People in small flats with hard floors want dust, fluff and hair gone between proper cleans, and don't want to set up an app. They need a round robot vacuum mop: it sweeps along the skirting, sucks up what it gathers, wipes the floor behind it and lets a fine mist of plain water into the room. One button starts it. When furniture blocks it, it must find its own way out. It has to slip under sofas and cupboards. The owner empties the dirt, fills the water and washes or changes what wears, all without tools.

The buyer is a brand that sells online at about US$30. Parcels get dropped, and one return eats the profit on several sales, so nothing may arrive loose or bent, and a stalled or hair-wound machine must not destroy itself.

The maker is a small-appliance firm with moulding, welding, painting and electronics lines. Its suppliers cover sheet metal, castings, turned and formed wire parts, rubber, textiles, motors, batteries and packaging.

| Target | Value |
|---|---|
| Volume | 200,000 a year |
| Works cost | at most US$9 |
| Height overall | at most 65 mm |
| Body diameter | at most 280 mm |
| Width swept | at least 220 mm |
| Mass, dry | at most 850 g |
| Dirt and water carried | 0.1 kg together |
| Room for dirt; for water | at least 150 ml; 30 ml |
| Speed, full to empty battery | 0.15 to 0.3 m/s |
| Running time, everything on | 1.3 h |
| Hand leaning on the front rim | 100 N, no damage |
| Charging | 5 V, USB-C plug with a 12.35 × 6.5 mm grip |
| Drop in its retail box | 0.8 m |
| Safety | IEC 60335-2-2; battery to UN 38.3 |

**Design reasoning**

**What the limits mean**

Three needs pull against each other: escape from furniture, a low body and US$9. The hardest loads are a blocked wheel, a hand on the front rim and hair in the brushes. Dry mass is set at 650 g, with 2.9 N on the front wheels.

**Finding the way out without sensors**

1. *One driven turret.* Two driven wheels would steer better, but need a second motor and gear train, bump switches and software. At US$9 they lose. Instead, two tyres on one axle sit in a turret that swivels freely 90 mm ahead of centre. A vertical shaft drives the axle through a crown wheel. When the body is blocked, the shaft's reaction swings the turret until it pulls free.

2. *Friction decides when it swings.* The turret carries the front on a ring of 5.5 mm radius, PA6 on acetal. At a friction of 0.2 it resists with 2.9 × 0.2 × 5.5 = 3.2 N mm. Free running reacts with about 2 N mm (estimate, to be tested). Tyres slipping at 0.6 react with 2.9 × 0.6 × 11 / 2 = 9.6 N mm. The ring holds the course in the first case and yields in the second.

3. *48 : 1 from one 130-size motor.* The steps are 10 to 48, 12 to 60 and 12 to 24 teeth, module 0.5. At 10,000 rpm the 22 mm tyres turn at 208 rpm, or 0.24 m/s. The main shaft needs 2 N mm for rolling and about 4 for the brushes; the motor gives 11 rated and 55 at stall. Slipping tyres raise the need to about 14, for moments only. In each of these three meshes acetal runs against PA6. The 2 mm main shaft turns in greased acetal bores, the axle between the turret's PA6 and ABS halves.

**Fitting under the sofa**

4. *Everything side by side.* A bin over the gearbox would start above its pulleys, at 48 mm. On 132 × 73 mm even 150 ml needs 17 mm of depth; with 3 of floor and cover and 2 of lid that makes 70 mm, over the limit. So the drive lies in front, the bin in the middle and the blower behind. Belts run over the gearbox at 46 mm, and the lid ends at 58.

**Sweeping and sucking**

5. *Belts for the brushes.* Gears across the 62 mm from pulley shaft to brush would be cheap too, but hair would stall the whole drive. A round belt slips. Each 162 mm polyurethane belt is stretched 6% onto a 172 mm path. The brushes turn at 170 rpm, inward at the front. Their circles leave a 16 mm strip in the middle, which the 65 mm nozzle covers.

6. *A radial blower.* Felt and a flat duct need pressure, which an axial fan of this size gives poorly. The blades of the 62 mm impeller run at 27 m/s at 8,500 rpm. I estimate 1.8 l/s; through the 65 × 6 mm nozzle that is 4.6 m/s. A weir 24 mm high in the bin keeps dirt from falling back; the air leaves over it through a gap of 5.5 mm, as wide as the throat.

**Wiping and misting**

7. *A floating cloth.* Cloth drag loads the turret. The ring's 3.2 N mm equals 3.2 × 2 / 11 = 0.58 N of pull, which a cloth pressed down with only 1 N would use up at a friction of 0.6. So the plate floats 1.5 mm up and down on two snap tabs, and only its weight, 0.26 N, presses.

8. *A vibrating mesh disc.* Boiling away 30 ml takes about 78 kJ; the cell below holds 20 kJ. A 0.7 W piezo disc fed by a wick does it cold. A kerb on the tank leads spills to two drains.

**Power and leads**

9. *One 18650 cell, 1.5 Ah.* Motors and mister draw about 1 A: 5.55 Wh / 3.7 W = 1.5 h in theory, 1.3 h with allowance. A 14500 cell of about 0.8 Ah would stop after 0.8 h. The board has a charger, cell protection and a shunt for each motor, and a thermistor sits at the cell; over 1.1 A in either motor for two seconds stops all loads. The leads to drive motor and mister run beside the bin well in forks. The mister's plug has three poles and the motors' two, so it can't be swapped with theirs. The two motor plugs are alike, so the final test runs each motor alone, which shows a swap. No wire goes to the shell or lid.

**Arriving whole**

10. *Few loose things, one screw.* The lid has four ramped barbs, releasing at about 19 N (estimate). With a lid of about 81 g they hold 19 / 0.081 = 235 m/s², or 24 g, so a pad in the carton also presses on the lid. The brushes push on by hand and travel in their own tray. One size of tapping screw, 2.6 × 8, serves all 33 screwed places, which saves drivers and mistakes.

**Making**

- Housing, bin, ducts and tank: moulded ABS, mostly 1.5 to 2 mm thick, drafted. At an assumed 35 s a shot, one cavity takes 200,000 × 35 s = 1,940 h a year, so single-cavity moulds suffice for the large pieces.
- Gears, pulleys, spindles, drive wheels and gearbox halves: moulded acetal or PA6. Turret: PA6 above, ABS below.
- Button plate: moulded ABS, chromed. Key: moulded PC, which lets the board's lights through.
- Impeller, brush hubs and rear wheels: moulded PP; the tufting machine drills the hubs.
- Tyres, stopper and disc holder: pressed rubber or silicone. Suction lip: moulded TPE.
- Shafts: headed stainless steel with knurled seats, the drive axle of 420 and then hardened. Cell contacts: stamped phosphor bronze.
- Cloth, filter and gaskets: die cut.
- Bought: motors, cell, belts, tufts, wick, mesh disc, hook-and-loop patches, connectors, pins and screws.

**Putting together**

1. Press gears on their shafts, and crown, wheels and tyres on the axle.
2. Lower the main and left pulley shafts into the gearbox together, since their gears interlock. Add the right shaft, motor and layshaft gear; close; fit pulleys, then the turret with its pinion.
3. Snap the rear wheels into the base; screw in suction lip, mouth and gearbox.
4. Weld and fit out the tank; screw it in. Fit spindles, large pulleys and belts.
5. Bond in the blower motor; add impeller, cover, duct and board. Fit contacts and plug in the leads.
6. Close the shell with six screws from below; add key and button plate.
7. Fit cell, door, bin, lid, brushes, mop plate and cloth.

The owner lifts out the bin, pulls off the brushes and peels off the cloth. The cell lies behind a door with one screw, and the wick under a cap with two. Changing either takes a screwdriver, which misses the wish for no tools. Belts, tyres and suction lip lie behind screws too; they must outlast the robot or come off by hand. Clips that open by hand must replace the cap's screws. How they keep the disc's ring squeezed, in the 7 mm between tank and lid and without piercing the tray that catches spills, has still to be worked out. Question to the buyer: may the cell keep its screw, which shuts children out?

**Check against the brief**

- Volume: met for the large mouldings, at 1,940 of a year's 8,760 h; the hours of assembly aren't worked out yet. Cost: not costed; the single drive motor, belts, common screw and absence of bump sensors serve it.
- Height: met, 58.6 mm of 65 with the key lifted through its play. Diameter: met, 250 mm of 280. Swept width: met, about 255 mm against 220, so the tufts reach a skirting beside the body.
- Mass: met, 650 g nominal; a tally of pieces comes nearer 730 g, of 850.
- Payload: met; the full bin hangs with under 3 N on two barbs that each need about 10 N to free (estimate).
- Dirt: met. Loose dirt above the weir's edge can fall back, and a weir of 12.5 mm would hold only some 80 ml below it. At 24 mm it holds (127 × 56.6 − 68 × 8.6) × 24 = 158 ml, less about 6 for ribs and finger pockets: 152 ml. Near the middle of the cover the two pockets would hit the weir, so they stand beside it, their inner walls 74 mm apart, within a hand's span. Water: met, about 35 ml, of which 32 can be used. The wick's body starts 7 mm above the tank's floor and alone would leave about 10 ml behind. So a 3 mm tail reaches down from it through its spring to 2 mm above the floor; that leaves 10 × 2 / 7 = 3 ml.
- Speed: to be tested; about 0.18 m/s at 3.0 V and 0.28 at 4.2 V, if the load always costs the motor 3,000 rpm. If it costs under 2,260 at 4.2 V, the robot passes 0.3 m/s, so the controller must cap the motor's voltage.
- Running time: to be tested. The sum above gives 1.5 h, so a cell that has lost over 13% of its charge misses 1.3 h. An 18650 of higher capacity must make that up.
- Stall and hair: open. A stalled motor draws at least 1.6 × 3.0 / 3.7 = 1.3 A and is cut off. A belt slipping on a hair-bound brush may draw less than 1.1 A and wear through, so the cut-off must be matched to that slip.
- 100 N on the rim: the axle and the turret's walls are to be tested. The hand presses 28 mm ahead of the axle, and the rear wheels and cloth, at most 152 mm behind it, carry 3.5 N. So a slow press tips the robot onto its front edge at no more than 3.5 × 152 / 28 = 19 N, or (3.5 × 152 + 6.4 × 10) / 18 = 33 N with the turret crosswise. A sudden 100 N loads each tyre with at least (100 + 6.4) / 2 = 53 N, centred up to 3.0 mm outside its bearing wall: 53 × 3.0 / 0.785 = 203 MPa in the 2 mm axle, about the yield of soft 304, and twice that if the turret stands crosswise, where one tyre takes it all. So the axle is of hardened 420 stainless steel, which yields above 1,000 MPa, against at least 2 × 203 = 406 MPa. A sudden load can double that to 812, and the sharp step at the axle's collar adds to it, so the step must get a radius.
- Charging: met; the window is still 13.1 × 7.3 mm at the inside of the wall.
- Drop and safety standards: to be tested.

Safety on stairs is missed: nothing senses them, so they must be closed off, and a fall could hurt someone below. Drop sensors round the belly must stop the drive motor short of an edge, whatever they add to the cost. There the robot stands until someone carries it away, since its turret swings only when the body is blocked. The sensors' number and places, the distance in which the robot stops from 0.3 m/s, their sight of dark floors and their leads to the board have still to be worked out.

One weak spot I accept: the nozzle won't lift rice or grit. Three others stay open. The cloth wipes lightly; if it leaves dust, the plate needs more weight. Dirt on the turret's ring changes when it swings: friction must stay between 2 / (2.9 × 5.5) = 0.13 and 0.6, or the ring needs a seal. The blower motor is bonded in and can't be replaced, so unless its life proves long enough, it needs a mount that opens.

The model that follows lacks the cap's clips, the drop sensors, the radius at the axle's collar and a cell of higher capacity. Before its release they must be added and tried, the open tests passed, the cell's screw settled with the buyer, and the cost and the hours of assembly added up.

design.py (build123d, millimetres) builds the pieces and their assembly, and ends with product, the parts list, where each made piece names the folder of its shop programs. Its other words: bodies: what moves as one, the first standing still; joins: how the copies of a body hold; joints: a tree, each at 0 in the pose drawn; after: joints that move first; holds_by: the pair that keeps a setting, or hand, or load; lifted: off the floor for this move; flexible: thin and springy; stops: copies that meet at the end of a range; couples: gears, screws, belts and cables; followers: pushed along until they touch; rolls: how it runs on the floor; cables: drawn only; order: each copy with the way it comes from, and how far; show: about six seconds of the product at work; set: formed after fitting; comes_out: pulls right out; along: threaded on before the wire is fixed; in_place: wound, tied or threaded where it sits; limbs: a latch, tab or flap that bends as part of its piece; yearly: how many are made in a year; spec: the ratings, loads, sizes and flows of such a product; drives: what moves each axis; tools: tool points with their payload. Part 1 of 3:

FILE: design.py
"""Round robot vacuum mop with a bump-and-go turret, two belt-driven side brushes, a blower and a mister. It drives toward -y."""
from math import acos, asin, atan2, cos, degrees, dist, pi, radians, sin, sqrt, tan

from build123d import *


def polar(r, angle, about=(0, 0)):
    return about[0] + r * cos(radians(angle)), about[1] + r * sin(radians(angle))


def pair(x, y):
    return [(x, y), (-x, y)]


def turned_to(u, v, angle, about):
    """The point u along the direction angle and v to its left."""
    return polar(v, angle + 90, polar(u, angle, about))


def step_toward(start, aim, length):
    return polar(length, degrees(atan2(aim[1] - start[1], aim[0] - start[0])), start)


# Body
R, TOP = 125, 58
HEM, SEAM = 15, 18  # lower edge of the side wall; joint between base and shell
RIM_R, RIM_CHAMFER = 115, 3
DECK = 53  # floor of the groove, on which the lid stands
WALL, RIB, THIN, DRAFT, BLEND = 2, 1.7, 1.5, 1, 0.6
ROOT, THIN_ROOT, RIB_ROOT = WALL / 2, THIN / 2, 0.5  # inside corners between walls; their outsides are rounder by one wall
CEILING = DECK - WALL
SLOT_W, SLOT_R, SLOT_Y = 6, 112, -2  # the two slots that set off the front band
HEM_NOTCHES, HEM_NOTCH_W, HEM_NOTCH_H = [angle for a in (-45, -26.5) for angle in (a, 180 - a)], 20, 1.2  # shallow reliefs in the lower edge, over the brushes
SCOOP_W, SCOOP_L, SCOOP_Y, SCOOP_LOW, SCOOP_DRAFT = 30, 16, -112, 47, 8  # finger recess in the rim, opposite the button
BELLY, BELLY_R = 8, 113  # flat underside
FLOOR = BELLY + WALL
SCREW_D, SCREW_L, PILOT, CLEAR, HEAD_ROOM, BOSS = 2.6, 8, 2.15, 2.9, 5.5, 5.6  # one tapping screw throughout
CASE_SCREWS = [p for angle in (-79, -24, 52) for p in pair(*polar(113, angle))]
CASE_SEAT = 38

# Lid and button
LID_R, LID_FOOT_R = 109.5, 111.5
NOTCH_Y, NOTCH_W, NOTCH_BEVEL, NOTCH_CORNER = 61.5, 35, 37, 4
MIST, MIST_HOLE, MIST_SINK = (53, -80), 4.8, 7.4
TAB_X, TAB_YS, TAB_W, CATCH, BARB = 108.5, (-17, 17), 8, 40, 0.55  # snap tabs of lid and bin cover
PLATE_W, PLATE_FRONT, PLATE_REAR, PLATE_CORNER, PLATE_SEAT = 21.6, 52, 109, 8.5, 56.4
PLATE_PEGS, PEG = [(0, 80), (0, 102)], 3
KEY, KEY_D, KEY_FLANGE, KEY_TRAVEL = (0, 65), 14.2, 17, 0.25
KEY_PLAY, KEY_LIP = 0.4, 1.1  # room over and under the key's stroke; its flange

# Side brushes
BRUSHES = pair(68, -58)
BRUSH_R, TUFTS, TUFT_SPREAD = 60, 10, 17
BRUSH_TURNS = [-90, 194]  # where a tuft of each brush points
HUB_R, HUB_LOW, HUB_TOP, TUFT_Z, TUFT_D, TUFT_DIP = 17, 2.6, 9.4, 5.8, 3, 10
TUFT_DEPTH, TUFT_POINT, TUFT_SOCKET, TUFT_SOCKET_R = 5, 0.9, 5.4, 9.8  # each blind hole, its drill point, and the socket round it
HUB_ROOF, TOWER_TOP, HEX = 12.4, 42.5, 5
JOURNALS = 7, 6.2
COLLAR_R, COLLAR_LOW, COLLAR_TOP, ARM_W, ARM_LEAN = 7, 9.4, 10.6, 4.4, 3.5  # the spindle's collar and the brush's two arms that snap over it
BELT_Z, BELT_D, SMALL_PULLEY, LARGE_PULLEY = 46, 1.5, 10, 20  # pitch diameters
PULLEY_TOP = 48.3

MODULE, SHIFT, BACKLASH = 0.5, 0.3, 0.1
Z_MOTOR, Z_CROWN, Z_PINION, Z_MAIN, Z_AXLE = 10, 48, 12, 60, 24
Z_TAKEOFF, Z_BRUSH, Z_TWIN = 36, 44, 29
SHAFT, RUN_BORE, TIGHT_BORE, HUB = 2, 2.15, 1.94, 5
GEAR_SEAT, SEAT_BORE, STOP_D, STOP_T, BORE_END = 2.3, 2.24, 3.6, 0.7, 0.8  # gears are pressed on a shaft's seat up to its collar; blind bores stop what sits on its ends
TURRET = (0, -90)
CLOSER = 0.08  # layshaft, twin gears and axle crown stand closer in mesh, since the load parts them by the play of their bearings
LAYSHAFT = (CLOSER - MODULE * (Z_PINION + Z_MAIN) / 2, TURRET[1])
TAKEOFF_ANGLE = degrees(acos((Z_TWIN - CLOSER / MODULE) / (Z_TAKEOFF + Z_BRUSH)))
PULLEY_SHAFTS = pair(*polar(MODULE * (Z_TAKEOFF + Z_BRUSH) / 2, TAKEOFF_ANGLE, TURRET))
BOX_LOW, BOX_SPLIT, BOX_TOP = 25, 34.1, 43.2
GEAR_LOW, GEAR_HIGH = 27.2, 38.2  # hub ends; the casing's bosses stand END_PLAY off
END_PLAY = 0.25
TAKEOFF_TOP, MAIN_GEAR_TOP, TWIN_TOP = 29.8, 33.4, 38  # upper faces of the teeth
MAIN_HUB_LOW, MAIN_HUB_TOP, LAY_LOW, LAY_HIGH, TWIN_LOW = 32, 37.5, 29.8, 39, 34.8
BOX_ROOMS = [(TURRET, 18.6), (LAYSHAFT, 14.2), (PULLEY_SHAFTS[0], 12.6), (PULLEY_SHAFTS[1], 9)]
BOX_SCREWS = [(-38, -105), (18.5, -58), (-54, -75)]  # the first two have locating spigots
BOX_FEET, FOOT_T = [(-50, -105), (-38, -75), (22, -80), (22, -100)], 2.6
MOTOR_X, MOTOR_D, MOTOR_FLATS, MOTOR_L = -35.5, 20.1, 15.1, 25  # size 130
NECK_D, NECK_LOW, NECK_TOP, THRUST_R, THRUST_W = 5, 18.85, 28, 5.5, 1.2
PINION_LOW = 14.4
TURRET_R, WHEEL_D, WHEEL_X, WHEEL_W, WHEEL_RIM = 17.8, 22, 7.3, 4, 18
AXLE_Z = WHEEL_D / 2
TURRET_ROOF = AXLE_Z + WHEEL_D / 2 + 1  # clears the tyres, which grow as they are stretched on
TURRET_SCREWS, TURRET_SEAT = [(0, 12.4), (0, -12.4)], 8.5
AXLE_END, AXLE_STOP, END_KNURL = WHEEL_X + WHEEL_W - BORE_END, 4.4, 3
AXLE_PLAY = 0.3  # the wheel behind the crown stands this much further out, so that the two wheels never pinch the turret's walls
# Along each shaft: its two ends, the face of its collar, the far end of its seat, and the ends that are knurled
AXLE = -AXLE_END - AXLE_PLAY, AXLE_END, AXLE_STOP, -4.8, (0, 1)
MAIN_SHAFT = PINION_LOW + BORE_END, BOX_TOP - 0.2, MAIN_HUB_LOW, MAIN_HUB_TOP - 0.3, (0,)
PULLEY_SHAFT = BOX_LOW + 0.2, PULLEY_TOP - BORE_END, GEAR_HIGH, GEAR_LOW + 0.6, (1,)

# Rear wheels and cloth
REAR_WHEELS, REAR_D, REAR_W, REAR_PIN, REAR_PIN_L = pair(78, 62), 28, 7, 3, 20
CLOTH_W, CLOTH_L, CLOTH_Y, CLOTH_T = 140, 72, 40, 3
PATCHES, PATCH, PATCH_T = pair(38, 22), 25, 1.1
MOP_FLOAT = 1.5  # the plate rides this far up and down, so that only its weight, 0.26 N, presses the cloth
MOP_TAB_X, MOP_TAB_W, MOP_BARB, MOP_LEAN, MOP_CATCH = 59, 12, 0.9, 3, SEAM + MOP_FLOAT

# Air path
MOUTH_W, MOUTH_L, MOUTH_Y, MOUTH_LOW, MOUTH_TOP = 65, 6, -11, 4.5, 18.3  # 1.8 litres a second pass under its edge and up its throat at 4.6 m/s
MOUTH_SCREWS = [(x, 1.5) for x in (-24, 0, 24)]
LIP_T, LIP_LOW = 1.2, 0.8
BIN_W, BIN_L, BIN_Y, BIN_CORNER, BIN_LOW, BIN_TOP, BIN_DRAFT = 132, 73, -5.5, 8, 21, 52, 3
BIN_REAR, WEIR_TOP = BIN_Y + BIN_L / 2, 46.5
BIN_KEY, BIN_KEY_W, BIN_KEY_OUT = (40, BIN_Y - BIN_L / 2), 2, 3  # a rib on the front wall lets the bin in one way only
THUMB_W, THUMB_OUT = 24, 7  # lips at the ends of its cover
FILTER_Y, FRAME_T, SHEET_T = 18, 2, 1
PORT_W, PORT_LOW, PORT_TOP = 40, 34.5, 41
PORT_Z = (PORT_LOW + PORT_TOP) / 2
FOAM_T, MOUTH_WEB, MOUTH_GAP, PORT_WEB, PORT_GAP = 3, 3.2, 2.2, 3.5, 2
FAN, FAN_D, FAN_BLADES, FAN_LOW, INLET = (0, 68), 62, 14, 12.5, 30
FAN_PLATE = 2  # stiff enough not to dish under the outward pull of the blades
FAN_MOTOR_D, FAN_MOTOR_L, FAN_MOTOR_Z = 24.4, 12.3, 25.1  # size 300
TONGUE_R, TONGUE_ANGLE, VOLUTE_R, OUTLET_ANGLE, OUTLET_L = 33, 145, 39.5, 105, 49
VOLUTE_TOP, GRILLE_TOP = 27.5, 33.3
COVER_SCREWS = [polar(38.3, 225, FAN), polar(40.2, 315, FAN), polar(42, 45, FAN), turned_to(32, OUTLET_L + 3.6, OUTLET_ANGLE, FAN)]
EXHAUSTS = [turned_to(32.4, 22.3 + 4.7 * k, OUTLET_ANGLE, FAN) for k in range(6)]
DUCT_SCREWS = pair(26.5, 50.5)
FAN_LEAD_ANGLE, FAN_LEAD_R = 135, 37.2
FAN_LEAD = polar(FAN_LEAD_R, FAN_LEAD_ANGLE, FAN)

# Mister
TANK_ANGLE, TANK_REAR, TANK_X, TANK_R = 7.7, 7.6, 27, 117  # the rear wall runs along the belt
TANK_LOW, TANK_RIM, TANK_TOP = 17, 47.5, 49
TANK_FEET, TANK_CORNERS, TANK_PROP = [(36, -70), (93, -65)], [(33, -81), (82, -74)], polar(109, -63)
WELD_RIDGE = 0.4
KERB_TOP, TRAY_R = CEILING - 0.2, 13.2  # a kerb on the tank leads spilt water forward, down to the drains in the floor
DRAINS = [polar(107, angle) for angle in (-70, -56)]
CAP_SCREWS = [polar(14.5, TANK_ANGLE + a, MIST) for a in (0, 180)]
FILLER, FILLER_D, FILLER_TOP = (38, -94), 8, 52
VENT, VENT_D = (52, -97), 0.8
WICK_D, WICK_FOOT, WICK_SPRING, DISC_D, DISC_T = 8, 20.7, 5, 16, 0.6
HOLDER_D, HOLDER_LIP, HOLDER_GRIP, HOLDER_SQUEEZE = 19, 1, 1, 0.3
DISC_Z, CAP_SEAT, DISC_LEAD_ANGLE = TANK_TOP + HOLDER_LIP, TANK_TOP + 2 * HOLDER_LIP + DISC_T - HOLDER_SQUEEZE, -14
WICK_COIL, WICK_WIRE, WICK_TAIL = 7, 0.4, 3

# Cell and board
CELL, CELL_Z, CELL_D, CELL_L = (-87, 3), 20, 18.4, 65  # 18650
CELL_ROOF = 29.6
STRIP_T, STRIP_R, STRIP_ROOT = 0.3, 0.8, 11.2
STRIP_PATH = [(90, 0.5), (78, 8.6), (30, 2.2)]  # each bend and the straight after it
STRIP_WIDTHS, TAIL_L, TAIL_HOLE = (5, 12, 3.4), 7, 1.4  # leaf, back plate, solder tail
LEAF_REACH, TAIL_UP, TAIL_R = 4.45, 1.55, 0.3  # the tail goes through the bay's roof and is folded down on it
BAY_W, BAY_L = CELL_D + 1, CELL_L + 2 * LEAF_REACH
DOOR_X, DOOR_W, DOOR_L, DOOR_SLIDE = -89, 27.6, 80, 2.2
DOOR_SCREW, DOOR_SEAT, DOOR_TABS = (-71.5, -8), 10.4, (-19, 25)
THERMISTOR = (CELL[0], 20)
WIRE_FORKS = [(-72.6, -24), (-84, -78), (76, -20)]
BOARD_W, BOARD_FRONT, BOARD_REAR, BOARD_CORNER, BOARD_Z, BOARD_T = 48, 54, 121, 8, 43.2, 1.6
BOARD_TOP = BOARD_Z + BOARD_T
BOARD_SCREWS, BOARD_HOLE = pair(18, 98), 2.8
SWITCH_H, USB_Y = 5, 118.5
# Sockets: place, the way the mouth faces, poles
SOCKETS = {"cell": ((-18.8, 76), 180, 4), "drive": ((-18.8, 63), 180, 2), "blower": ((-18.8, 88.5), 180, 2), "mister": ((18.8, 63), 0, 3)}


# ---- Sketches and features. A size holds at z0, and the feature narrows toward z1 by its draft.

def oblong(w, l, r=0.0, at=(0, 0), angle=0):
    with BuildSketch() as outline:
        with Locations(at):
            RectangleRounded(w, l, r, angle) if r else Rectangle(w, l, angle)
    return outline.sketch


def link(a, b, w):
    with BuildSketch() as outline:
        with Locations(((a[0] + b[0]) / 2, (a[1] + b[1]) / 2)):
            SlotCenterToCenter(dist(a, b), w, degrees(atan2(b[1] - a[1], b[0] - a[0])))
    return outline.sketch


def prism(outline, z0, z1, draft=DRAFT, blend=0.0):
    """blend rounds the edges at z1."""
    face = outline.face()
    face = face if face.normal_at().Z > 0 else -face
    rise = (0, 0, abs(z1 - z0))
    solid = Solid.extrude_taper(face, rise, draft) if draft else Solid.extrude(face, rise)
    solid = solid.fillet(blend, solid.faces().sort_by(Axis.Z)[-1].edges()) if blend else solid
    return (solid if z1 > z0 else solid.mirror(Plane.XY)).moved(Pos(0, 0, z0))


def inside_corners(shape):
    """The edges at which two faces meet in a sharp inside corner."""
    sides = {}
    for face in shape.faces():
        for edge in face.edges():
            sides.setdefault(edge, []).append(face)
    corners = ShapeList()
    for edge, both in sides.items():
        if len(both) == 2:
            first, second = (face.normal_at(edge @ 0.5) for face in both)
            if first.cross(second).dot(edge % 0.5) < -0.3:
                corners.append(edge)
    return corners


def round_roots(radius):
    """Rounds the inside corners that the last feature has made."""
    fillet(inside_corners(solid()).filter_by(set(edges(Select.LAST)).__contains__), radius)


def rooted(body, z, radius):
    """The body with a fillet round its foot, where it stands on a face at z or hangs from it."""
    ground = Solid.make_box(4 * R, 4 * R, 1, Plane((-2 * R, -2 * R, z - (body.center().Z > z))))
    whole = ground.fuse(body)
    return whole.fillet(radius, inside_corners(whole).filter_by_position(Axis.Z, z - 0.01, z + 0.01)).cut(ground)


def pad(outline, z0, z1, draft=DRAFT, at=((0, 0),), mode=Mode.ADD, blend=0.0, root=0.0):
    body = prism(outline, z0, z1, draft, blend)
    body = rooted(body, z0, root) if root else body
    with Locations(*at):
        add(body, mode=mode)


def pocket(outline, z0, z1, draft=DRAFT, at=((0, 0),), blend=0.0):
    pad(outline, z0, z1, draft, at, Mode.SUBTRACT, blend)


def revolved(profile):
    """A solid about z from (radius, z) corners; a third number rounds its corner."""
    with BuildPart() as round_body:
        with BuildSketch(Plane.XZ) as section:
            Polygon(*[corner[:2] for corner in profile], align=None)
            for r, z, blend in (corner for corner in profile if any(corner[2:])):
                fillet(section.vertices().sort_by_distance((r, z))[0], blend)
        revolve()
    return round_body.part


def turn(profile, at=((0, 0),), mode=Mode.ADD, root=0.0):
    """root rounds its foot, at the level of the first corner."""
    body = revolved(profile)
    body = rooted(body, profile[0][1], root) if root else body
    with Locations(*at):
        add(body, mode=mode)


def boss(d, z0, z1, at=((0, 0),), draft=DRAFT, mode=Mode.ADD, blend=0.0, root=0.0):
    turn([(0, z0), (d / 2, z0), (d / 2 - abs(z1 - z0) * tan(radians(draft)), z1, blend), (0, z1)], at, mode, root)


def bore(d, z0, z1, at=((0, 0),), draft=0, lead=0.0, blend=0.0):
    """A hole from its mouth at z0, with a lead-in chamfer."""
    mouth = [(d / 2 + lead, z0), (d / 2, z0 + (lead if z1 > z0 else -lead))] if lead else [(d / 2, z0)]
    turn([(0, z0), *mouth, (d / 2 - abs(z1 - z0) * tan(radians(draft)), z1, blend), (0, z1)], at, Mode.SUBTRACT)


def pilots(z0, z1, at):
    bore(PILOT, z0, z1, at, 0.55, 0.3)


def hexagon(across):
    with BuildSketch() as outline:
        RegularPolygon(across / 2, 6, major_radius=False)
    return outline.sketch


def cross_bore(d, length, at):
    """A hole along x."""
    with Locations(at):
        Cylinder(d / 2, length, rotation=(0, 90, 0), mode=Mode.SUBTRACT)


def snap_tabs(x, ys, root, lean):
    """Tabs that hang from z = root at +x and -x; each has a barb outside, under z = CATCH. Its ledge is ramped, so a pull frees it."""
    face = lambda z: x - (root - z) * tan(radians(lean))
    tip = CATCH - 3
    with BuildPart() as tab:
        with BuildSketch(Plane.XZ):
            Polygon((face(tip) - 1.1, tip), (face(tip) - 0.1, tip), (face(CATCH) + BARB, CATCH - 1), (face(CATCH) + BARB, CATCH - 0.05 - BARB), (face(CATCH), CATCH - 0.05),
                    (x, root), (face(tip) - 1.3, root), align=None)
        extrude(amount=TAB_W, both=True)
        pad(oblong(3 * R, TAB_W), root, tip, mode=Mode.INTERSECT)
    with Locations(*[Location((0, y), angle) for y in ys for angle in (0, 180)]):
        add(tab.part)


def involute(angle):
    return tan(angle) - angle


PRESSURE = radians(20)


def half_tooth(teeth, shift, r):
    """Half the angle that a tooth fills at radius r."""
    base = MODULE * teeth / 2 * cos(PRESSURE)
    thick = MODULE * (pi / 2 + 2 * shift * tan(PRESSURE)) - BACKLASH / 2
    return thick / (MODULE * teeth) + involute(PRESSURE) - involute(acos(min(base / r, 1)))


def spur(teeth, shift=0.0):
    """The outline of an involute gear with a tooth on +x."""
    pitch = MODULE * teeth / 2
    root, tip = pitch - MODULE * (1.25 - shift), pitch + MODULE * (1 + shift - 0.1 * (shift > 0))
    start = max(root, pitch * cos(PRESSURE))
    with BuildSketch() as outline:
        with BuildLine():
            for k in range(teeth):
                flank = lambda r, side, n=k: polar(r, 360 * n / teeth + side * degrees(half_tooth(teeth, shift, r)))
                for side in (-1, 1):
                    ThreePointArc(flank(start, side), flank(0.6 * start + 0.4 * tip, side), flank(tip, side))
                    if start > root:
                        Line(flank(root, side), flank(start, side))
                Line(flank(tip, -1), flank(tip, 1))
                Line(flank(root, 1), flank(root, -1, k + 1))
        make_face()
    return outline.sketch


def crown_root(pinion):
    """From a pinion's axis to the disc of its crown wheel."""
    return MODULE * (pinion / 2 + 1.25 + SHIFT)


def crown_teeth(teeth, pinion, outer, axis_z, way):
    """Face teeth for a pinion whose axis lies at axis_z; the disc lies toward way. The flanks lean more toward the rim."""
    with BuildPart() as tooth:
        for r in (MODULE * teeth / 2 - 0.25, outer):
            rolling = r * pinion / teeth
            slope = tan(acos(MODULE * pinion / 2 * cos(PRESSURE) / rolling))
            half = pi * r / teeth - rolling * half_tooth(pinion, SHIFT, rolling) - BACKLASH / 4
            tip, root = max(MODULE * (pinion / 2 - 0.95 + SHIFT), rolling - (half - 0.1) / slope), crown_root(pinion)
            side = [(min(half + (h - rolling) * slope, 0.46 * 2 * pi * r / teeth), axis_z + way * h) for h in (tip, root)]
            with BuildSketch(Plane.YZ.offset(r)):
                corners = [*side, *[(-y, z) for y, z in side[::-1]]]
                Polygon(*corners[::-way], align=None)
        loft(ruled=True)
    with PolarLocations(0, teeth):
        add(tooth.part)


def meshed(teeth, turned, mate, direction):
    """The angle at which a gear stands in mesh with one that is turned so far and sees it in that direction."""
    return direction + 180 + 180 / mate - (turned - direction) * teeth / mate


# ---- Housing

SLOT_PLACES = [Location((0, SLOT_Y), angle) for angle in (0, 180)]


def slot_outline(grow):
    return oblong(40 + 2 * grow, SLOT_W + 2 * grow, 2 + grow, (SLOT_R + 20, 0))


def plate_outline(grow=0.0):
    """Round at the front, squarer at the rear."""
    half = PLATE_W / 2 + grow
    centre = PLATE_FRONT + PLATE_W / 2
    with BuildSketch() as outline:
        with Locations((0, centre)):
            Circle(half)
            Rectangle(2 * half, PLATE_REAR + grow - centre, align=(Align.CENTER, Align.MIN))
        fillet(outline.vertices().group_by(Axis.Y)[-1], PLATE_CORNER + grow)
    return outline.sketch


def bin_outline(grow=0.0, z=BIN_TOP):
    grow -= (BIN_TOP - z) * tan(radians(BIN_DRAFT))
    return oblong(BIN_W + 2 * grow, BIN_L + 2 * grow, BIN_CORNER + grow, (0, BIN_Y))


def tank_outline(grow=0.0, radius=TANK_R, corner=6):
    with BuildSketch() as outline:
        Circle(radius + grow)
        with Locations((TANK_X - grow, 0)):
            Rectangle(R, 2 * R, align=(Align.MIN, Align.CENTER), mode=Mode.INTERSECT)
        with Locations(Location(turned_to(0, TANK_REAR + grow, TANK_ANGLE, MIST), TANK_ANGLE)):
            Rectangle(2 * R, R, align=(Align.CENTER, Align.MAX), mode=Mode.INTERSECT)
        fillet(outline.vertices(), corner + grow)
    return outline.sketch


def duct_notch():
    """Where the duct passes the bin well's rear wall."""
    return prism(oblong(PORT_W + 22, 20, 2, (0, BIN_REAR + 1)), BIN_LOW - 3, PORT_TOP + 6, BIN_DRAFT)


def usb_window():
    """Takes the grip of a USB-C plug, 12.35 x 6.5."""
    with BuildPart() as window:
        pad(oblong(13.4, 7.6, 3), 0, 9, 1.5)
    return Plane((0, R + 4, BOARD_TOP + 1.6), (1, 0, 0), (0, -1, 0)) * window.part


def finger_scoop(grow=0.0):
    """Oval at the rim, narrowing to its floor under the lid's edge."""
    taper = (TOP - SCOOP_LOW + grow) * tan(radians(SCOOP_DRAFT))
    with BuildPart() as scoop:
        for z, size in ((TOP + 1, grow + tan(radians(SCOOP_DRAFT))), (SCOOP_LOW - grow, grow - taper)):
            with BuildSketch(Plane.XY.offset(z)):
                with Locations((0, SCOOP_Y)):
                    Ellipse(SCOOP_W / 2 + size, SCOOP_L / 2 + size)
        loft(ruled=True)
        fillet(scoop.faces().sort_by(Axis.Z)[0].edges(), ROOT + grow)
    return scoop.part


def bin_key_outline(grow=0.0):
    return oblong(BIN_KEY_W + 2 * grow, 2 * (BIN_KEY_OUT + 1 + grow), 0.5 + grow, (BIN_KEY[0], BIN_KEY[1] + 1))


def make_shell():
    lean = 0.4
    with BuildPart() as room:
        turn([(0, SEAM - 1), (R - WALL, SEAM - 1), (R - WALL - lean, TOP - RIM_CHAMFER - 0.8, WALL), (R - RIM_CHAMFER - 1.2, TOP - WALL, WALL),
              (RIM_R + WALL, TOP - WALL, ROOT), (RIM_R + WALL - 0.3, CEILING, WALL), (0, CEILING)])
        pocket(slot_outline(lean + 1.7), TOP, SEAM - 2, 0.55, SLOT_PLACES)
        add(finger_scoop(THIN), mode=Mode.SUBTRACT)
    with BuildPart() as well:
        pad(bin_outline(0.5 + THIN, CEILING), CEILING, BIN_LOW - THIN, BIN_DRAFT, blend=THIN_ROOT + THIN)
        pad(bin_key_outline(0.8 + THIN), CEILING, BIN_LOW - THIN, 0.55)
        round_roots(ROOT + 0.2)
    with BuildPart() as shell:
        turn([(0, SEAM), (R, SEAM), (R - lean, TOP - RIM_CHAMFER), (R - lean - RIM_CHAMFER, TOP), (RIM_R, TOP), (RIM_R - 0.3, DECK, BLEND), (0, DECK)])
        add(room.part, mode=Mode.SUBTRACT)
        round_roots(BLEND)  # small behind the faces that show, which would sink
        boss(BOSS + 0.3, CEILING + 1, CASE_SEAT, CASE_SCREWS)
        round_roots(BLEND)
        pocket(slot_outline(lean), TOP, SEAM, 0.55, SLOT_PLACES)
        add(finger_scoop(), mode=Mode.SUBTRACT)
        # button pod
        pad(plate_outline(2.1), DECK, TOP - 0.4, 6, root=BLEND)
        pocket(plate_outline(0.15), TOP, PLATE_SEAT)
        pocket(plate_outline(0.1), CEILING, DECK + 0.2, 6, blend=ROOT)
        bore(KEY_FLANGE + 1.2, PLATE_SEAT, PLATE_SEAT - KEY_LIP - KEY_TRAVEL - 2 * KEY_PLAY, [KEY])
        bore(12, PLATE_SEAT, DECK, [KEY])
        bore(PEG, PLATE_SEAT, DECK, PLATE_PEGS, lead=0.3)
        # bin well with its ledge and the groove for the bin's rib
        add(rooted(well.part, CEILING, ROOT))
        pocket(bin_outline(0.5, DECK), DECK, BIN_LOW, BIN_DRAFT, blend=THIN_ROOT)
        pocket(bin_key_outline(0.8), DECK, BIN_LOW, 0.55)
        pocket(oblong(BIN_W - 14, BIN_L - 14, 4, (0, BIN_Y)), BIN_LOW, BIN_LOW - THIN)
        add(duct_notch(), mode=Mode.SUBTRACT)
        # opening over the mist cap and the filler, inside the tank's kerb
        pocket(tank_outline(-1.7, radius=110, corner=4.7), DECK, CEILING)
        bore(2 * TRAY_R - 3, DECK, CEILING, [MIST], DRAFT)
        # sleeves for the lid's tabs
        sleeves = [p for y in TAB_YS for p in pair(TAB_X - 1.2, y)]
        pad(oblong(2.6 + 2 * THIN, TAB_W + 0.6 + 2 * THIN, 1), CEILING, CATCH, at=sleeves, root=THIN_ROOT)
        pocket(oblong(2.6, TAB_W + 0.6), DECK, CATCH, at=sleeves)
        pilots(CASE_SEAT, CEILING, CASE_SCREWS)
        add(usb_window(), mode=Mode.SUBTRACT)
    return shell.part


def lid_body(inset, top):
    """The lid's solid form, or with an inset the room under it."""
    slope = (LID_FOOT_R - LID_R) / (TOP - DECK - 1)  # the bevel ends 1 over the deck
    width = NOTCH_W + 2.4 * inset
    with BuildPart() as body:
        turn([(0, DECK), (LID_FOOT_R - inset + slope, DECK), (LID_R - inset + slope * (TOP - top), top), (0, top)])
        pocket(link((0, NOTCH_Y), (0, 2 * R), width), TOP, DECK, NOTCH_BEVEL)
        corners = [e for e in body.edges() if e.center().Y > NOTCH_Y + 20 and abs(e.center().X) < width and DECK + 0.3 < e.center().Z < top - 0.3]
        fillet(corners, NOTCH_CORNER - inset)
        boss(2 * LID_FOOT_R, DECK, TOP, mode=Mode.INTERSECT)
    return body.part


def finger_notch():
    """In the lid's skirt at the finger recess, where a fingertip lifts it."""
    return prism(oblong(SCOOP_W - 8, 8, 0, (0, 1.5 - LID_FOOT_R)), DECK, TOP - WALL, 3)


def make_lid():
    with BuildPart() as room:
        add(lid_body(1.9, TOP - WALL))
        pocket(oblong(8, TAB_W + 0.2), TOP - WALL, DECK, at=[p for y in TAB_YS for p in pair(TAB_X + 2.4, y)])  # roots of the tabs
    with BuildPart() as lid:
        add(lid_body(0, TOP))
        add(room.part, mode=Mode.SUBTRACT)
        add(finger_notch(), mode=Mode.SUBTRACT)
        bore(MIST_HOLE, TOP, TOP - WALL, [MIST], lead=(MIST_SINK - MIST_HOLE) / 2)
        snap_tabs(TAB_X, TAB_YS, DECK, DRAFT)
    return lid.part


def make_button_plate():
    with BuildPart() as plate:
        pad(plate_outline(), PLATE_SEAT, TOP)
        chamfer(plate.faces().sort_by(Axis.Z)[-1].edges(), 0.4)
        bore(KEY_D + 0.4, TOP, PLATE_SEAT, [KEY], lead=0.2)
        turn([(0, PLATE_SEAT), (PEG / 2 - 0.05, PLATE_SEAT), (PEG / 2 - 0.08, DECK + 0.8), (PEG / 2 - 0.3, DECK + 0.4), (0, DECK + 0.4)], PLATE_PEGS)
    return plate.part


def make_power_key():
    """It stands on the switch's plunger, captive under the plate."""
    r, ledge, stem, under = KEY_D / 2, PLATE_SEAT - KEY_PLAY, BOARD_TOP + SWITCH_H, TOP - 1.2
    flange = ledge - KEY_LIP
    with BuildPart() as key:
        turn([(0, stem), (0.95, stem), (1.05, under, 0.3), (r - 1.4, under, BLEND), (r - 1.3, flange), (KEY_FLANGE / 2, flange), (KEY_FLANGE / 2, ledge), (r, ledge),
              (r, TOP - 0.1), (r - 0.3, TOP + 0.2), (0, TOP + 0.2)])
    return key.part


def volute_outline(grow=0.0):
    """A spiral from the tongue round to the straight outlet."""
    sweep_angle = OUTLET_ANGLE + 360 - TONGUE_ANGLE
    spiral = [polar(TONGUE_R + grow + (VOLUTE_R - TONGUE_R) * k / 8, TONGUE_ANGLE + sweep_angle * k / 8, FAN) for k in range(9)]
    inner = TONGUE_R * cos(radians(TONGUE_ANGLE - OUTLET_ANGLE)) - grow
    spiral[0] = turned_to(inner, sqrt((TONGUE_R + grow) ** 2 - inner ** 2), OUTLET_ANGLE, FAN)
    ends = [turned_to(u, OUTLET_L + grow, OUTLET_ANGLE, FAN) for u in (VOLUTE_R + grow, inner)]
    with BuildSketch() as outline:
        with BuildLine():
            for k in range(0, 8, 2):
                ThreePointArc(*spiral[k:k + 3])
            Polyline(spiral[-1], *ends, spiral[0])
        make_face()
        for corner, radius in [(spiral[0], 0.8 + grow / 3), *[(end, ROOT + 0.4 + grow) for end in ends]]:
            fillet(outline.vertices().sort_by_distance(corner)[0], radius)
    return outline


def volute(grow, z0, z1, draft=DRAFT, blend=0.0):
    """The spiral casing as a drafted solid; blend rounds the edges at z1."""
    sizes = (grow, z0), (grow - abs(z1 - z0) * tan(radians(draft)), z1)
    casing = Solid.make_loft([volute_outline(g).sketch.face().outer_wire().moved(Pos(0, 0, z)) for g, z in sizes], ruled=True)
    return casing.fillet(blend, casing.edges().filter_by_position(Axis.Z, z1 - 0.01, z1 + 0.01)) if blend else casing


def wheel_arch(grow, z0):
    with BuildPart() as arch:
        pad(oblong(REAR_W + 2.2 + 2 * grow, REAR_D + 3.4 + 2 * grow), z0, REAR_D + 1.3 + grow)
        fillet(arch.faces().sort_by(Axis.Z)[-1].edges().filter_by(Axis.X), REAR_D / 2 + grow)
        fillet([e for side in (0, -1) for e in arch.faces().sort_by(Axis.X)[side].edges() if e.center().Z > z0 + 0.1], THIN + grow)
    return arch.part


def cell_bay(grow, corner):
    """Its roof is rounded along the cell, and square at the ends, where the contacts lie."""
    width, top = BAY_W + 0.4 + 2 * grow, CELL_ROOF + grow
    return prism(oblong(width, BAY_L + 0.4 + 2 * grow, corner, CELL), FLOOR, top, 0.6) & prism(oblong(width, 2 * BAY_L, 5, CELL), FLOOR, top, 0.6, ROOT + grow)


def door_outline(grow=0.0, slide=0.0):
    return oblong(DOOR_W + 2 * grow + slide, DOOR_L + 2 * grow, 3 + grow, (DOOR_X + slide / 2, CELL[1]))


def door_ear(grow=0.0, slide=0.0):
    return link((DOOR_SCREW[0] - 6, DOOR_SCREW[1]), (DOOR_SCREW[0] + slide, DOOR_SCREW[1]), 8.4 + 2 * grow)


def hem_notch():
    """A relief with sloping ends in the base's lower edge, on +x."""
    low = HEM - 3.6
    with BuildPart() as notch:
        with BuildSketch(Plane.YZ.offset(R - 10)):
            Polygon(*[(s * (HEM_NOTCH_W / 2 + HEM - z), z) for s, z in ((-1, low), (1, low), (1, SEAM), (-1, SEAM))], align=None)
        extrude(amount=12)
        turn([(R - 6, low), (R + 1, low), (R + 1, HEM + HEM_NOTCH_H + 1), (R - 0.3, HEM + HEM_NOTCH_H)], mode=Mode.INTERSECT)
    return notch.part


def tank_cradle(lip):
    """Carries the tank, and dams what is spilt."""
    with BuildPart() as cradle:
        pad(tank_outline(radius=R + 10), FLOOR, TANK_LOW, root=THIN_ROOT)
        pocket(tank_outline(-RIB, radius=R + 20), TANK_LOW, FLOOR, blend=THIN_ROOT)
        turn([(0, FLOOR - 0.5), (BELLY_R, FLOOR - 0.5), (lip - 0.5, HEM + 0.2), (lip - 0.5, TANK_LOW), (0, TANK_LOW)], mode=Mode.INTERSECT)
        boss(BOSS, FLOOR, TANK_LOW, TANK_FEET, root=RIB_ROOT)
        pad(oblong(RIB, 5, 0.6, TANK_PROP), FLOOR, TANK_LOW, root=RIB_ROOT)
    return cradle.part


def turret_well():
    """With the three posts of the gearbox that stand on the flat floor."""
    with BuildPart() as well:
        boss(2 * TURRET_R + 5.4, FLOOR, BOX_LOW, [TURRET], root=ROOT)
        boss(BOSS + 0.5, FLOOR, BOX_LOW, BOX_FEET[1:], root=BLEND)
        for foot in BOX_FEET[2:]:
            pad(link(foot, step_toward(TURRET, foot, TURRET_R + 2.4), 2), FLOOR, BOX_LOW, 0.6)  # ribs to the well
        pilots(BOX_LOW, FLOOR, BOX_FEET[1:])
    return well.part


def blower_casing():
    """The spiral wall, and the socket in which the motor is bonded."""
    grip, seat = FAN_MOTOR_D / 2 + 0.06, FAN_MOTOR_Z - FAN_MOTOR_L
    with BuildPart() as socket:
        turn([(11, FLOOR), (grip + 1.7, FLOOR), (grip + 1.5, seat + 10), (grip + 0.4, seat + 10), (grip + 0.03, seat + 9.5), (grip, seat + 6.5), (grip, seat), (11.1, seat)], [FAN],
             root=THIN_ROOT)
        pocket(oblong(8, 4, 0, polar(12, FAN_LEAD_ANGLE, FAN), FAN_LEAD_ANGLE), seat + 10, FLOOR)
        pad(oblong(8, 1.1, angle=FAN_LEAD_ANGLE), FLOOR, FLOOR + 1.6, at=[turned_to(23, v, FAN_LEAD_ANGLE, FAN) for v in (-1.7, 1.7)])  # pinch its leads under the impeller
    with BuildPart() as casing:
        add(rooted(volute(1.8, FLOOR, VOLUTE_TOP, 0.6), FLOOR, ROOT))
        boss(BOSS + 0.4, FLOOR, VOLUTE_TOP, COVER_SCREWS, root=BLEND)
        add(volute(0, VOLUTE_TOP, FLOOR, 0.6, ROOT), mode=Mode.SUBTRACT)
        pilots(VOLUTE_TOP, FLOOR + 1, COVER_SCREWS)
        add(socket.part)
    return casing.part


def cell_box():
    """The cell's bay on the plinth that holds the door's rebate."""
    plinth, ends = FLOOR + RIB, [CELL[1] + s * BAY_L / 2 for s in (-1, 1)]
    scoop = (CELL[0] - BAY_W / 2 - 0.4, CELL[1])  # room for a fingertip beside the cell
    with BuildPart() as box:
        pad(door_outline(0.2 + RIB, DOOR_SLIDE), FLOOR, plinth, root=BLEND)
        pad(door_ear(0.2 + RIB, DOOR_SLIDE), FLOOR, DOOR_SEAT + THIN + RIB, root=BLEND)
        add(rooted(cell_bay(RIB, 2).split(Plane.XY.offset(plinth)), plinth, ROOT))
        pad(oblong(9 + 2 * RIB, 18 + 2 * RIB, 3 + RIB, scoop), plinth, CELL_Z + 4 + RIB, blend=ROOT + RIB, root=BLEND)
        boss(BOSS, DOOR_SEAT + THIN + RIB, BIN_LOW - 2, [DOOR_SCREW], root=RIB_ROOT)
        pocket(oblong(9, 18, 3, scoop), FLOOR, CELL_Z + 4, blend=ROOT)
        add(cell_bay(0, 0.5), mode=Mode.SUBTRACT)
        pilots(DOOR_SEAT + THIN, BIN_LOW - 2, [DOOR_SCREW])
        pocket(oblong(7, 10.6), plinth + ROOT, FLOOR, at=[(DOOR_X - DOOR_W / 2 + 0.3, y) for y in DOOR_TABS])
        pad(oblong(1.6, 6), CELL_ROOF, FLOOR + 1, 0.55, [(CELL[0] + s * (STRIP_WIDTHS[1] / 2 + 0.9), y + (1.5 if y < CELL[1] else -1.5)) for s in (-1, 1) for y in ends])
        pocket(oblong(STRIP_WIDTHS[2] + 0.4, 1.1), CELL_ROOF, CELL_ROOF + RIB, 0, [(CELL[0], y + (0.55 if y < CELL[1] else -0.55)) for y in ends])
        bore(3, CELL_ROOF, CELL_ROOF + RIB, [THERMISTOR])
    return box.part


def make_base():
    """The chassis."""
    edge, lip = R - 0.2, R - WALL - 0.2
    tower = [(0, FLOOR), (4.9, FLOOR), (4.3, CASE_SEAT), (0, CASE_SEAT)]  # for a case screw
    low, high = (d / 2 + 0.12 for d in JOURNALS)
    sleeves = pair(MOP_TAB_X - 1.3, CLOTH_Y)
    with BuildPart() as room:
        turn([(0, FLOOR), (BELLY_R - 0.6, FLOOR, WALL), (lip - 1.5, HEM + 0.3, ROOT + 0.2), (lip - 1.4, SEAM), (0, SEAM)])
        pocket(slot_outline(1.9), BELLY, SEAM + 1, at=SLOT_PLACES)
        turn(tower, CASE_SCREWS, Mode.SUBTRACT)
        boss(BOSS + 0.5, FLOOR, BOX_LOW, BOX_FEET[:1], mode=Mode.SUBTRACT)
    with BuildPart() as tongue:
        turn([(lip - 1.4, SEAM), (lip, SEAM), (lip - 0.05, SEAM + 2), (lip - 0.4, SEAM + 2.5), (lip - 1.3, SEAM + 2.5)])
        pocket(slot_outline(3.2), SEAM + 2.5, SEAM, at=SLOT_PLACES)
    with BuildPart() as brush_house:  # with the spindle's tower
        boss(2 * HUB_R + 6.4, FLOOR, HUB_ROOF + WALL, draft=3, blend=ROOT + RIB, root=ROOT)
        turn([(0, HUB_ROOF + WALL), (low + 1.8, HUB_ROOF + WALL), (high + 1.6, TOWER_TOP), (0, TOWER_TOP)], root=ROOT)
    with BuildPart() as wheel_house:
        add(rooted(wheel_arch(RIB, FLOOR), FLOOR, ROOT))
        pad(oblong(REAR_PIN_L + 4, REAR_PIN + 3.6, 1), FLOOR, REAR_D / 2 + REAR_PIN / 2 + RIB, root=BLEND)
    with BuildPart() as wheel_room:  # the pin drops into the slot, and snaps past the throat that its draft leaves
        add(wheel_arch(0, BELLY))
        pad(oblong(REAR_PIN_L + 0.6, REAR_PIN + 0.1), BELLY, REAR_D / 2, 1.2)
        with Locations((0, 0, REAR_D / 2)):
            Cylinder(REAR_PIN / 2 + 0.01, REAR_PIN_L + 0.2, rotation=(0, 90, 0))
    with BuildPart() as wire_fork:
        pad(oblong(6.4, 2.4, 0.6), FLOOR, 27, 0.6, root=RIB_ROOT)
        pocket(oblong(1.7, 4), 27, 21)
    with BuildPart() as base:
        turn([(0, BELLY), (BELLY_R, BELLY), (edge - 0.1, HEM), (edge, SEAM), (0, SEAM)])
        with Locations(*[Rot(0, 0, angle) for angle in HEM_NOTCHES]):
            add(hem_notch(), mode=Mode.SUBTRACT)
        turn(tower, CASE_SCREWS)
        boss(BOSS + 0.5, FLOOR, BOX_LOW, BOX_FEET[:1])  # the gearbox's post that stands on the slope
        add(room.part, mode=Mode.SUBTRACT)
        round_roots(ROOT)
        add(tongue.part)
        pocket(slot_outline(0.15), BELLY, SEAM, at=SLOT_PLACES)
        bore(HEAD_ROOM + 0.6, BELLY, CASE_SEAT - THIN, CASE_SCREWS, 0.55)
        bore(CLEAR, CASE_SEAT - THIN, CASE_SEAT, CASE_SCREWS)
        pilots(BOX_LOW, FLOOR + 2.4, BOX_FEET[:1])
        # suction slot, drains and exhaust
        pocket(oblong(MOUTH_W + 2 * THIN + 0.4, MOUTH_L + 2 * THIN + 0.2, 0.5, (0, MOUTH_Y - 0.1)), BELLY, FLOOR)
        boss(BOSS, FLOOR, MOUTH_TOP - THIN, MOUTH_SCREWS, root=RIB_ROOT)
        pilots(MOUTH_TOP - THIN, FLOOR - 0.6, MOUTH_SCREWS)
        bore(5, BELLY, FLOOR, DRAINS, DRAFT)
        pocket(oblong(11.6, 3.5, 1, angle=OUTLET_ANGLE), BELLY, FLOOR, at=EXHAUSTS)
        # sleeves for the mop plate's tabs
        pad(oblong(3.2 + 2 * THIN, MOP_TAB_W + 0.2 + 2 * THIN, 1), FLOOR, SEAM, at=sleeves, root=THIN_ROOT)
        pocket(oblong(3.2, MOP_TAB_W + 0.2), BELLY, SEAM, 0.6, sleeves)
        # what stands on the floor, and the rooms under it
        for feature, places in ((brush_house, BRUSHES), (wheel_house, REAR_WHEELS), (wire_fork, WIRE_FORKS)):
            with Locations(*places):
                add(feature.part)
        add([*tank_cradle(lip).solids(), *turret_well().solids(), *blower_casing().solids(), cell_box()])
        pilots(TANK_LOW, FLOOR - 0.1, TANK_FEET)
        bore(2 * TURRET_R + 2.6, BELLY, BOX_LOW, [TURRET], 0.6)
        bore(2 * HUB_R + 3.2, BELLY, HUB_ROOF, BRUSHES, 3, blend=ROOT)
        turn([(0, HUB_ROOF), (low + 0.3, HUB_ROOF), (low, HUB_ROOF + 0.3), (low, HUB_ROOF + 3), (high, TOWER_TOP - 3), (high, TOWER_TOP), (0, TOWER_TOP)], BRUSHES, Mode.SUBTRACT)
        with Locations(*REAR_WHEELS):
            add(wheel_room.part, mode=Mode.SUBTRACT)
        pocket(door_outline(0.2, DOOR_SLIDE), BELLY, FLOOR)
        pocket(door_ear(0.2, DOOR_SLIDE), BELLY, DOOR_SEAT + THIN)
    return base.part


def make_battery_door():
    edge = DOOR_X - DOOR_W / 2
    with BuildPart() as door:
        pad(door_outline(), FLOOR, BELLY)
        pad(door_ear(), FLOOR, BELLY)
        boss(8.2, FLOOR, DOOR_SEAT + THIN, [DOOR_SCREW])
        bore(HEAD_ROOM, BELLY, DOOR_SEAT, [DOOR_SCREW])
        bore(CLEAR, DOOR_SEAT, DOOR_SEAT + THIN, [DOOR_SCREW])
        pad(oblong(3.3, 10), FLOOR, FLOOR + THIN, at=[(edge - 0.15, y) for y in DOOR_TABS])
        pad(oblong(12, 1.4), FLOOR, CELL_Z - CELL_D / 2, at=[(CELL[0], CELL[1] + y) for y in (-20, 20)])  # ribs under the cell
    return door.part

def cell_contact(folded):
    """A back plate along -x with a solder tail, and a spring leaf folded back over it. The tail is straight until it has passed the roof."""
    leaf, back, tail = STRIP_WIDTHS
    length = CELL_ROOF - STRIP_ROOT
    knee, end = -length - TAIL_UP, TAIL_L - TAIL_UP - pi / 2 * (TAIL_R + STRIP_T / 2)
    point, heading = (0, STRIP_T / 2), 0
    with BuildPart() as contact:
        with BuildSketch(Plane.XZ):
            for angle, run in STRIP_PATH:
                centre = polar(STRIP_R + STRIP_T / 2, heading + 90, point)
                with BuildLine():
                    rims = [[polar(r, heading - 90 + angle * k / 2, centre) for k in range(3)] for r in (STRIP_R, STRIP_R + STRIP_T)]
                    for rim in rims:
                        ThreePointArc(*rim)
                    heading += angle
                    Line(rims[0][0], rims[1][0])
                    Polyline(rims[0][2], polar(run, heading, rims[0][2]), polar(run, heading, rims[1][2]), rims[1][2])
                make_face()
                point = polar(run, heading, polar(STRIP_R + STRIP_T / 2, heading - 90, centre))
        extrude(amount=leaf / 2, both=True)
        with BuildSketch():
            Rectangle(length + (TAIL_UP if folded else TAIL_L), tail, align=(Align.MAX, Align.CENTER))
            Rectangle(2, leaf, align=(Align.MAX, Align.CENTER))
            with Locations((-1.5, 0)):
                RectangleRounded(length - 1.5, back, 0.5, align=(Align.MAX, Align.CENTER))
            with Locations((2 - length - TAIL_L, 0)):
                Circle(TAIL_HOLE / 2, mode=Mode.SUBTRACT)
        extrude(amount=STRIP_T)
        if folded:
            with BuildSketch(Plane.XZ):
                with Locations((knee, -TAIL_R)):
                    Circle(TAIL_R + STRIP_T)
                    Circle(TAIL_R, mode=Mode.SUBTRACT)
                    Rectangle(1, 1, align=(Align.MAX, Align.MIN), mode=Mode.INTERSECT)
                with Locations((knee - TAIL_R, -TAIL_R)):
                    Rectangle(STRIP_T, end, align=(Align.MAX, Align.MAX))
            extrude(amount=tail / 2, both=True)
            cross_bore(TAIL_HOLE, 2, (knee - TAIL_R, 0, 2 - TAIL_R - end))
    return contact.part


def make_cell_contact():
    return cell_contact(folded=True)


# ---- Gearbox and turret

def motor_bay(grow, x0=MOTOR_X - MOTOR_L - 0.15, x1=MOTOR_X + 0.05):
    return oblong(x1 - x0 + 2 * grow, MOTOR_D + 0.3 + 2 * grow, 0.8 + grow, ((x0 + x1) / 2, TURRET[1]))


def terminal_notch(way):
    """Lets the motor's terminals and rear bearing through the end wall."""
    return prism(oblong(4, 16.4, 0, (MOTOR_X - MOTOR_L - 1, TURRET[1])), BOX_SPLIT, BOX_SPLIT + way * 3.4, 3)


def gearbox_half(z0, z1, inside):
    """Walls from z0 to z1, hollow from the split to the level inside."""
    way = 1 if inside > BOX_SPLIT else -1
    wall = THIN + 0.15 * (way < 0)
    with BuildPart() as casing:
        for centre, r in BOX_ROOMS:
            boss(2 * (r + wall), z0, z1, [centre])
        pad(motor_bay(wall, x1=MOTOR_X + 8), z0, z1)
        fillet(inside_corners(casing.part), THIN_ROOT)
        if way > 0:  # the lower half keeps a square edge, by which it lies on the turret's well
            fillet(casing.faces().sort_by(Axis.Z)[-1].edges(), WALL)
    with BuildPart() as room:
        for centre, r in BOX_ROOMS:
            boss(2 * r, BOX_SPLIT, inside, [centre])
        pad(motor_bay(0), BOX_SPLIT, inside, 0.6)
        pad(motor_bay(0, MOTOR_X + THIN, MOTOR_X + 12), BOX_SPLIT, inside, 0.6)
        fillet(inside_corners(room.part), RIB_ROOT)
        fillet(room.edges().filter_by_position(Axis.Z, inside - 0.01, inside + 0.01), BLEND)
    add(casing.part)
    add(room.part, mode=Mode.SUBTRACT)
    cross_bore(6.2, 3, (MOTOR_X + 1, TURRET[1], BOX_SPLIT))
    add(terminal_notch(way), mode=Mode.SUBTRACT)


def ear(at):
    """From a screw toward the nearest wall of the gearbox."""
    aim = (at[0], TURRET[1]) if at[0] < MOTOR_X else min(BOX_ROOMS, key=lambda room: dist(at, room[0]) - room[1])[0]
    return link(at, step_toward(at, aim, 4), 7)


def make_gearbox_lower():
    floor, room, bearing = BOX_LOW + THIN, NECK_TOP + 0.4, MAIN_HUB_LOW - STOP_T - END_PLAY
    with BuildPart() as lower:
        for at in BOX_FEET:
            pad(ear(at), BOX_LOW, BOX_LOW + FOOT_T)
        boss(7.6, BOX_LOW, BOX_SPLIT, BOX_SCREWS)
        gearbox_half(BOX_LOW, BOX_SPLIT, floor)
        boss(HUB, floor, GEAR_LOW - END_PLAY, PULLEY_SHAFTS[:1])
        boss(HUB, floor, TWIN_LOW - END_PLAY, PULLEY_SHAFTS[1:], 0.55, root=BLEND)
        boss(HUB, floor, LAY_LOW - END_PLAY, [LAYSHAFT], root=BLEND)
        # the main shaft's lower bearing, on a dome that clears the turret's neck
        boss(NECK_D + 4, floor, room + THIN, [TURRET], root=THIN_ROOT)
        boss(HUB, room + THIN, bearing, [TURRET])
        bore(NECK_D + 1, BOX_LOW, room, [TURRET], DRAFT, 0.3)
        bore(RUN_BORE, bearing, room, [TURRET], lead=0.3)
        bore(RUN_BORE, GEAR_LOW - END_PLAY, BOX_LOW, PULLEY_SHAFTS[:1], lead=0.3)
        bore(GEAR_SEAT + 0.6, TWIN_LOW - END_PLAY, GEAR_LOW, PULLEY_SHAFTS[1:], 0.55)  # clear of the shaft's knurl
        bore(RUN_BORE, GEAR_LOW, BOX_LOW, PULLEY_SHAFTS[1:], lead=0.15)
        bore(SHAFT + 0.1, LAY_LOW - END_PLAY, BOX_LOW + 1, [LAYSHAFT], lead=0.3)
        bore(CLEAR, BOX_LOW + FOOT_T, BOX_LOW, BOX_FEET)
        bore(5.1, BOX_SPLIT, BOX_SPLIT - 1.2, BOX_SCREWS[:2], lead=0.2)
        pilots(BOX_SPLIT, BOX_LOW + 1, BOX_SCREWS)
    return lower.part


def make_gearbox_upper():
    roof = BOX_TOP - THIN
    with BuildPart() as upper:
        for at in BOX_SCREWS:
            pad(ear(at), BOX_SPLIT, BOX_SPLIT + THIN)
        gearbox_half(BOX_SPLIT, BOX_TOP, roof)
        boss(HUB, roof, GEAR_HIGH + STOP_T + END_PLAY, PULLEY_SHAFTS, root=BLEND)
        boss(HUB, roof, MAIN_HUB_TOP + END_PLAY, [TURRET], root=BLEND)
        boss(HUB, roof, LAY_HIGH + 0.05, [LAYSHAFT], root=BLEND)  # takes the crown wheel's thrust
        bore(RUN_BORE, GEAR_HIGH + STOP_T + END_PLAY, BOX_TOP, PULLEY_SHAFTS, lead=0.3)
        bore(RUN_BORE, MAIN_HUB_TOP + END_PLAY, BOX_TOP, [TURRET], lead=0.3)
        bore(SHAFT + 0.1, LAY_HIGH + 0.05, BOX_TOP - 1, [LAYSHAFT], lead=0.3)
        boss(4.95, BOX_SPLIT, BOX_SPLIT - 1, BOX_SCREWS[:2], 0)
        bore(CLEAR, BOX_SPLIT + THIN, BOX_SPLIT - 1, BOX_SCREWS)
    return upper.part


def make_motor_pinion():
    with BuildPart() as pinion:
        pad(spur(Z_MOTOR, SHIFT), 3, 8, 0)
        bore(TIGHT_BORE, 3, 8, lead=0.2)
    return pinion.part


def make_layshaft_gear():
    """A crown wheel with its teeth down, over a pinion."""
    disc, rim = BOX_SPLIT + crown_root(Z_MOTOR), 13
    with BuildPart() as gear:
        boss(2 * rim + 0.1, disc, disc + 1.3, draft=0)
        boss(HUB, disc, LAY_HIGH, draft=0)
        pad(spur(Z_PINION, SHIFT), LAY_LOW, disc, 0)
        crown_teeth(Z_CROWN, Z_MOTOR, rim, BOX_SPLIT, 1)
        bore(RUN_BORE, LAY_LOW, LAY_HIGH, lead=0.2)
    return gear.part


def make_main_gear():
    """The output wheel, with the brushes' take-off gear under it."""
    step, top = TAKEOFF_TOP + 0.8, MAIN_GEAR_TOP
    with BuildPart() as gear:
        pad(spur(Z_TAKEOFF), GEAR_LOW, step, 0)
        pad(spur(Z_MAIN, -SHIFT), step, top, 0)
        turn([(8.2, top), (12.7, top), (12.6, step + 1.4, THIN_ROOT), (8.3, step + 1.4, THIN_ROOT)], mode=Mode.SUBTRACT)
        bore(13.6, GEAR_LOW, MAIN_HUB_LOW, draft=DRAFT, blend=THIN_ROOT)
        boss(HUB + 0.2, top, MAIN_HUB_TOP, root=THIN_ROOT)
        bore(SEAT_BORE, MAIN_HUB_LOW, MAIN_HUB_TOP, lead=0.3)
    return gear.part


def make_takeoff_gear():
    top = TAKEOFF_TOP
    with BuildPart() as gear:
        pad(spur(Z_BRUSH), GEAR_LOW, top, 0)
        bore(17.6, top, GEAR_LOW + 1.4, draft=DRAFT)
        boss(HUB + 0.2, GEAR_LOW, TWIN_LOW)
        bore(SEAT_BORE, TWIN_LOW, GEAR_LOW, lead=0.3)
    return gear.part


def make_twin_gear():
    with BuildPart() as gear:
        pad(spur(Z_TWIN), TWIN_LOW, TWIN_TOP, 0)
        bore(10.2, TWIN_TOP, TWIN_LOW + 1.4, draft=DRAFT)
        boss(HUB, TWIN_LOW, GEAR_HIGH)
        bore(SEAT_BORE, GEAR_HIGH, TWIN_LOW, lead=0.3)
    return gear.part


def make_turret_pinion():
    """The turret hangs on it when the robot is lifted."""
    top = NECK_LOW - END_PLAY
    with BuildPart() as pinion:
        pad(spur(Z_PINION, SHIFT), PINION_LOW, top, 0)
        bore(TIGHT_BORE, top, PINION_LOW + BORE_END, lead=0.3)
    return pinion.part


def make_axle_crown():
    """Along z; the main shaft's axis crosses it at z = 0."""
    disc, back, nose, rim = -crown_root(Z_PINION), -5.1, AXLE_STOP - CLOSER, 7.3
    with BuildPart() as crown:
        boss(2 * rim + 0.1, disc, back, draft=0)
        boss(HUB, disc, nose)
        crown_teeth(Z_AXLE, Z_PINION, rim, 0, -1)
        bore(SEAT_BORE, nose, back, lead=0.3)
    return crown.part


def shaft_profile(low, high, stop, seat_end):
    """Two journals, and between them a thicker seat that ends at a collar."""
    r, seat, way = SHAFT / 2, GEAR_SEAT / 2, 1 if stop > seat_end else -1
    middle = [(r, seat_end - 0.3 * way), (seat, seat_end), (seat, stop), (STOP_D / 2, stop), (STOP_D / 2, stop + STOP_T * way), (r, stop + STOP_T * way)]
    return [(0, low), (r - 0.2, low), (r, low + 0.2), *middle[::way], (r, high - 0.2), (r - 0.2, high), (0, high)]


def knurled_shaft(sizes):
    with BuildPart() as shaft:
        turn(shaft_profile(*sizes[:4]))
    return shaft.part


def make_drive_axle():
    return knurled_shaft(AXLE)


def make_main_shaft():
    return knurled_shaft(MAIN_SHAFT)


def make_pulley_shaft():
    return knurled_shaft(PULLEY_SHAFT)


def bearing_walls(z0, z1, within):
    """The two walls between crown and wheels, with half of the axle's bore."""
    with BuildPart() as walls:
        pad(oblong(1.45, 2 * TURRET_R + 4), z0, z1, 0.55, pair(WHEEL_X - 0.95, 0))
        turn(within, mode=Mode.INTERSECT)
    add(walls.part)
    cross_bore(RUN_BORE, 2 * WHEEL_X + 1, (0, 0, AXLE_Z))


def make_turret_upper():
    roof, top, r, neck = TURRET_ROOF, 24.2, TURRET_R, NECK_D / 2
    inner, outer = THRUST_R - THRUST_W / 2, THRUST_R + THRUST_W / 2
    with BuildPart() as upper:
        turn([(r - 1.4, AXLE_Z), (r, AXLE_Z), (r - 0.2, top), (neck + 0.1, top, BLEND), (neck, NECK_TOP - 0.3), (neck - 0.3, NECK_TOP), (0, NECK_TOP), (0, NECK_LOW), (neck, NECK_LOW),
              (neck + 0.1, roof, BLEND), (r - 1.6, roof)])
        turn([(inner - 0.1, top), (outer + 0.1, top), (outer, BOX_LOW), (inner, BOX_LOW)])  # thrust ring
        turn([(r - 4.5, top), (r - 3.1, top), (r - 3.2, BOX_LOW - 0.5), (r - 4.4, BOX_LOW - 0.5)])  # runs clear, and bears only when someone leans on the robot
        bearing_walls(roof, AXLE_Z, [(0, AXLE_Z), (r - 0.8, AXLE_Z), (r - 0.8, roof), (0, roof)])
        bore(RUN_BORE, NECK_TOP, NECK_LOW, lead=0.3)
        boss(BOSS, roof, AXLE_Z - 1, TURRET_SCREWS, 0.6)
        pad(oblong(1.4, 2.6), roof, AXLE_Z, 0.6, [(0, s * (r - 2)) for s in (1, -1)])  # ribs tie the bosses to the wall
        pilots(AXLE_Z - 1, roof - 1, TURRET_SCREWS)
    return upper.part


def turret_bowl(inset):
    return [(0, 2 + inset), (11.2 - inset / 2, 2 + inset), (TURRET_R - 0.1 - inset, 8.4 + inset / 2), (TURRET_R - inset, AXLE_Z), (0, AXLE_Z)]


def make_turret_lower():
    with BuildPart() as cups:
        boss(HEAD_ROOM + 2.8, 2, AXLE_Z, TURRET_SCREWS)
        turn(turret_bowl(0.6), mode=Mode.INTERSECT)
    with BuildPart() as lower:
        turn(turret_bowl(0))
        turn(turret_bowl(1.3), mode=Mode.SUBTRACT)
        add(cups.part)
        bearing_walls(2, AXLE_Z, turret_bowl(0.6))
        pocket(oblong(WHEEL_W + AXLE_PLAY + 1, WHEEL_D + 1.6, 0.5), AXLE_Z, 1, 0.6, pair(WHEEL_X + (WHEEL_W + AXLE_PLAY) / 2 + 0.15, 0))
        bore(HEAD_ROOM + 0.1, 1, TURRET_SEAT, TURRET_SCREWS, 0.6)
        bore(BOSS - 0.1, AXLE_Z, AXLE_Z - 1, TURRET_SCREWS, lead=0.2)
        bore(CLEAR, TURRET_SEAT, AXLE_Z, TURRET_SCREWS)
    return lower.part


def make_drive_wheel():
    """The nose of its hub bears on the turret's wall and keeps the crown wheel in mesh."""
    r, nose = WHEEL_RIM / 2, -0.22
    with BuildPart() as wheel:
        turn([(0, nose), (HUB / 2 - 0.2, nose), (HUB / 2, 0), (r + 0.8, 0), (r + 0.8, 0.9), (r, 0.9), (r, WHEEL_W - 0.3), (r - 0.3, WHEEL_W), (r - 1.3, WHEEL_W), (r - 1.4, 1.4, BLEND), (HUB / 2 + 0.1, 1.4, BLEND),
              (HUB / 2, WHEEL_W), (0, WHEEL_W)])
        bore(TIGHT_BORE, nose, WHEEL_W - BORE_END, lead=0.3)
    return wheel.part
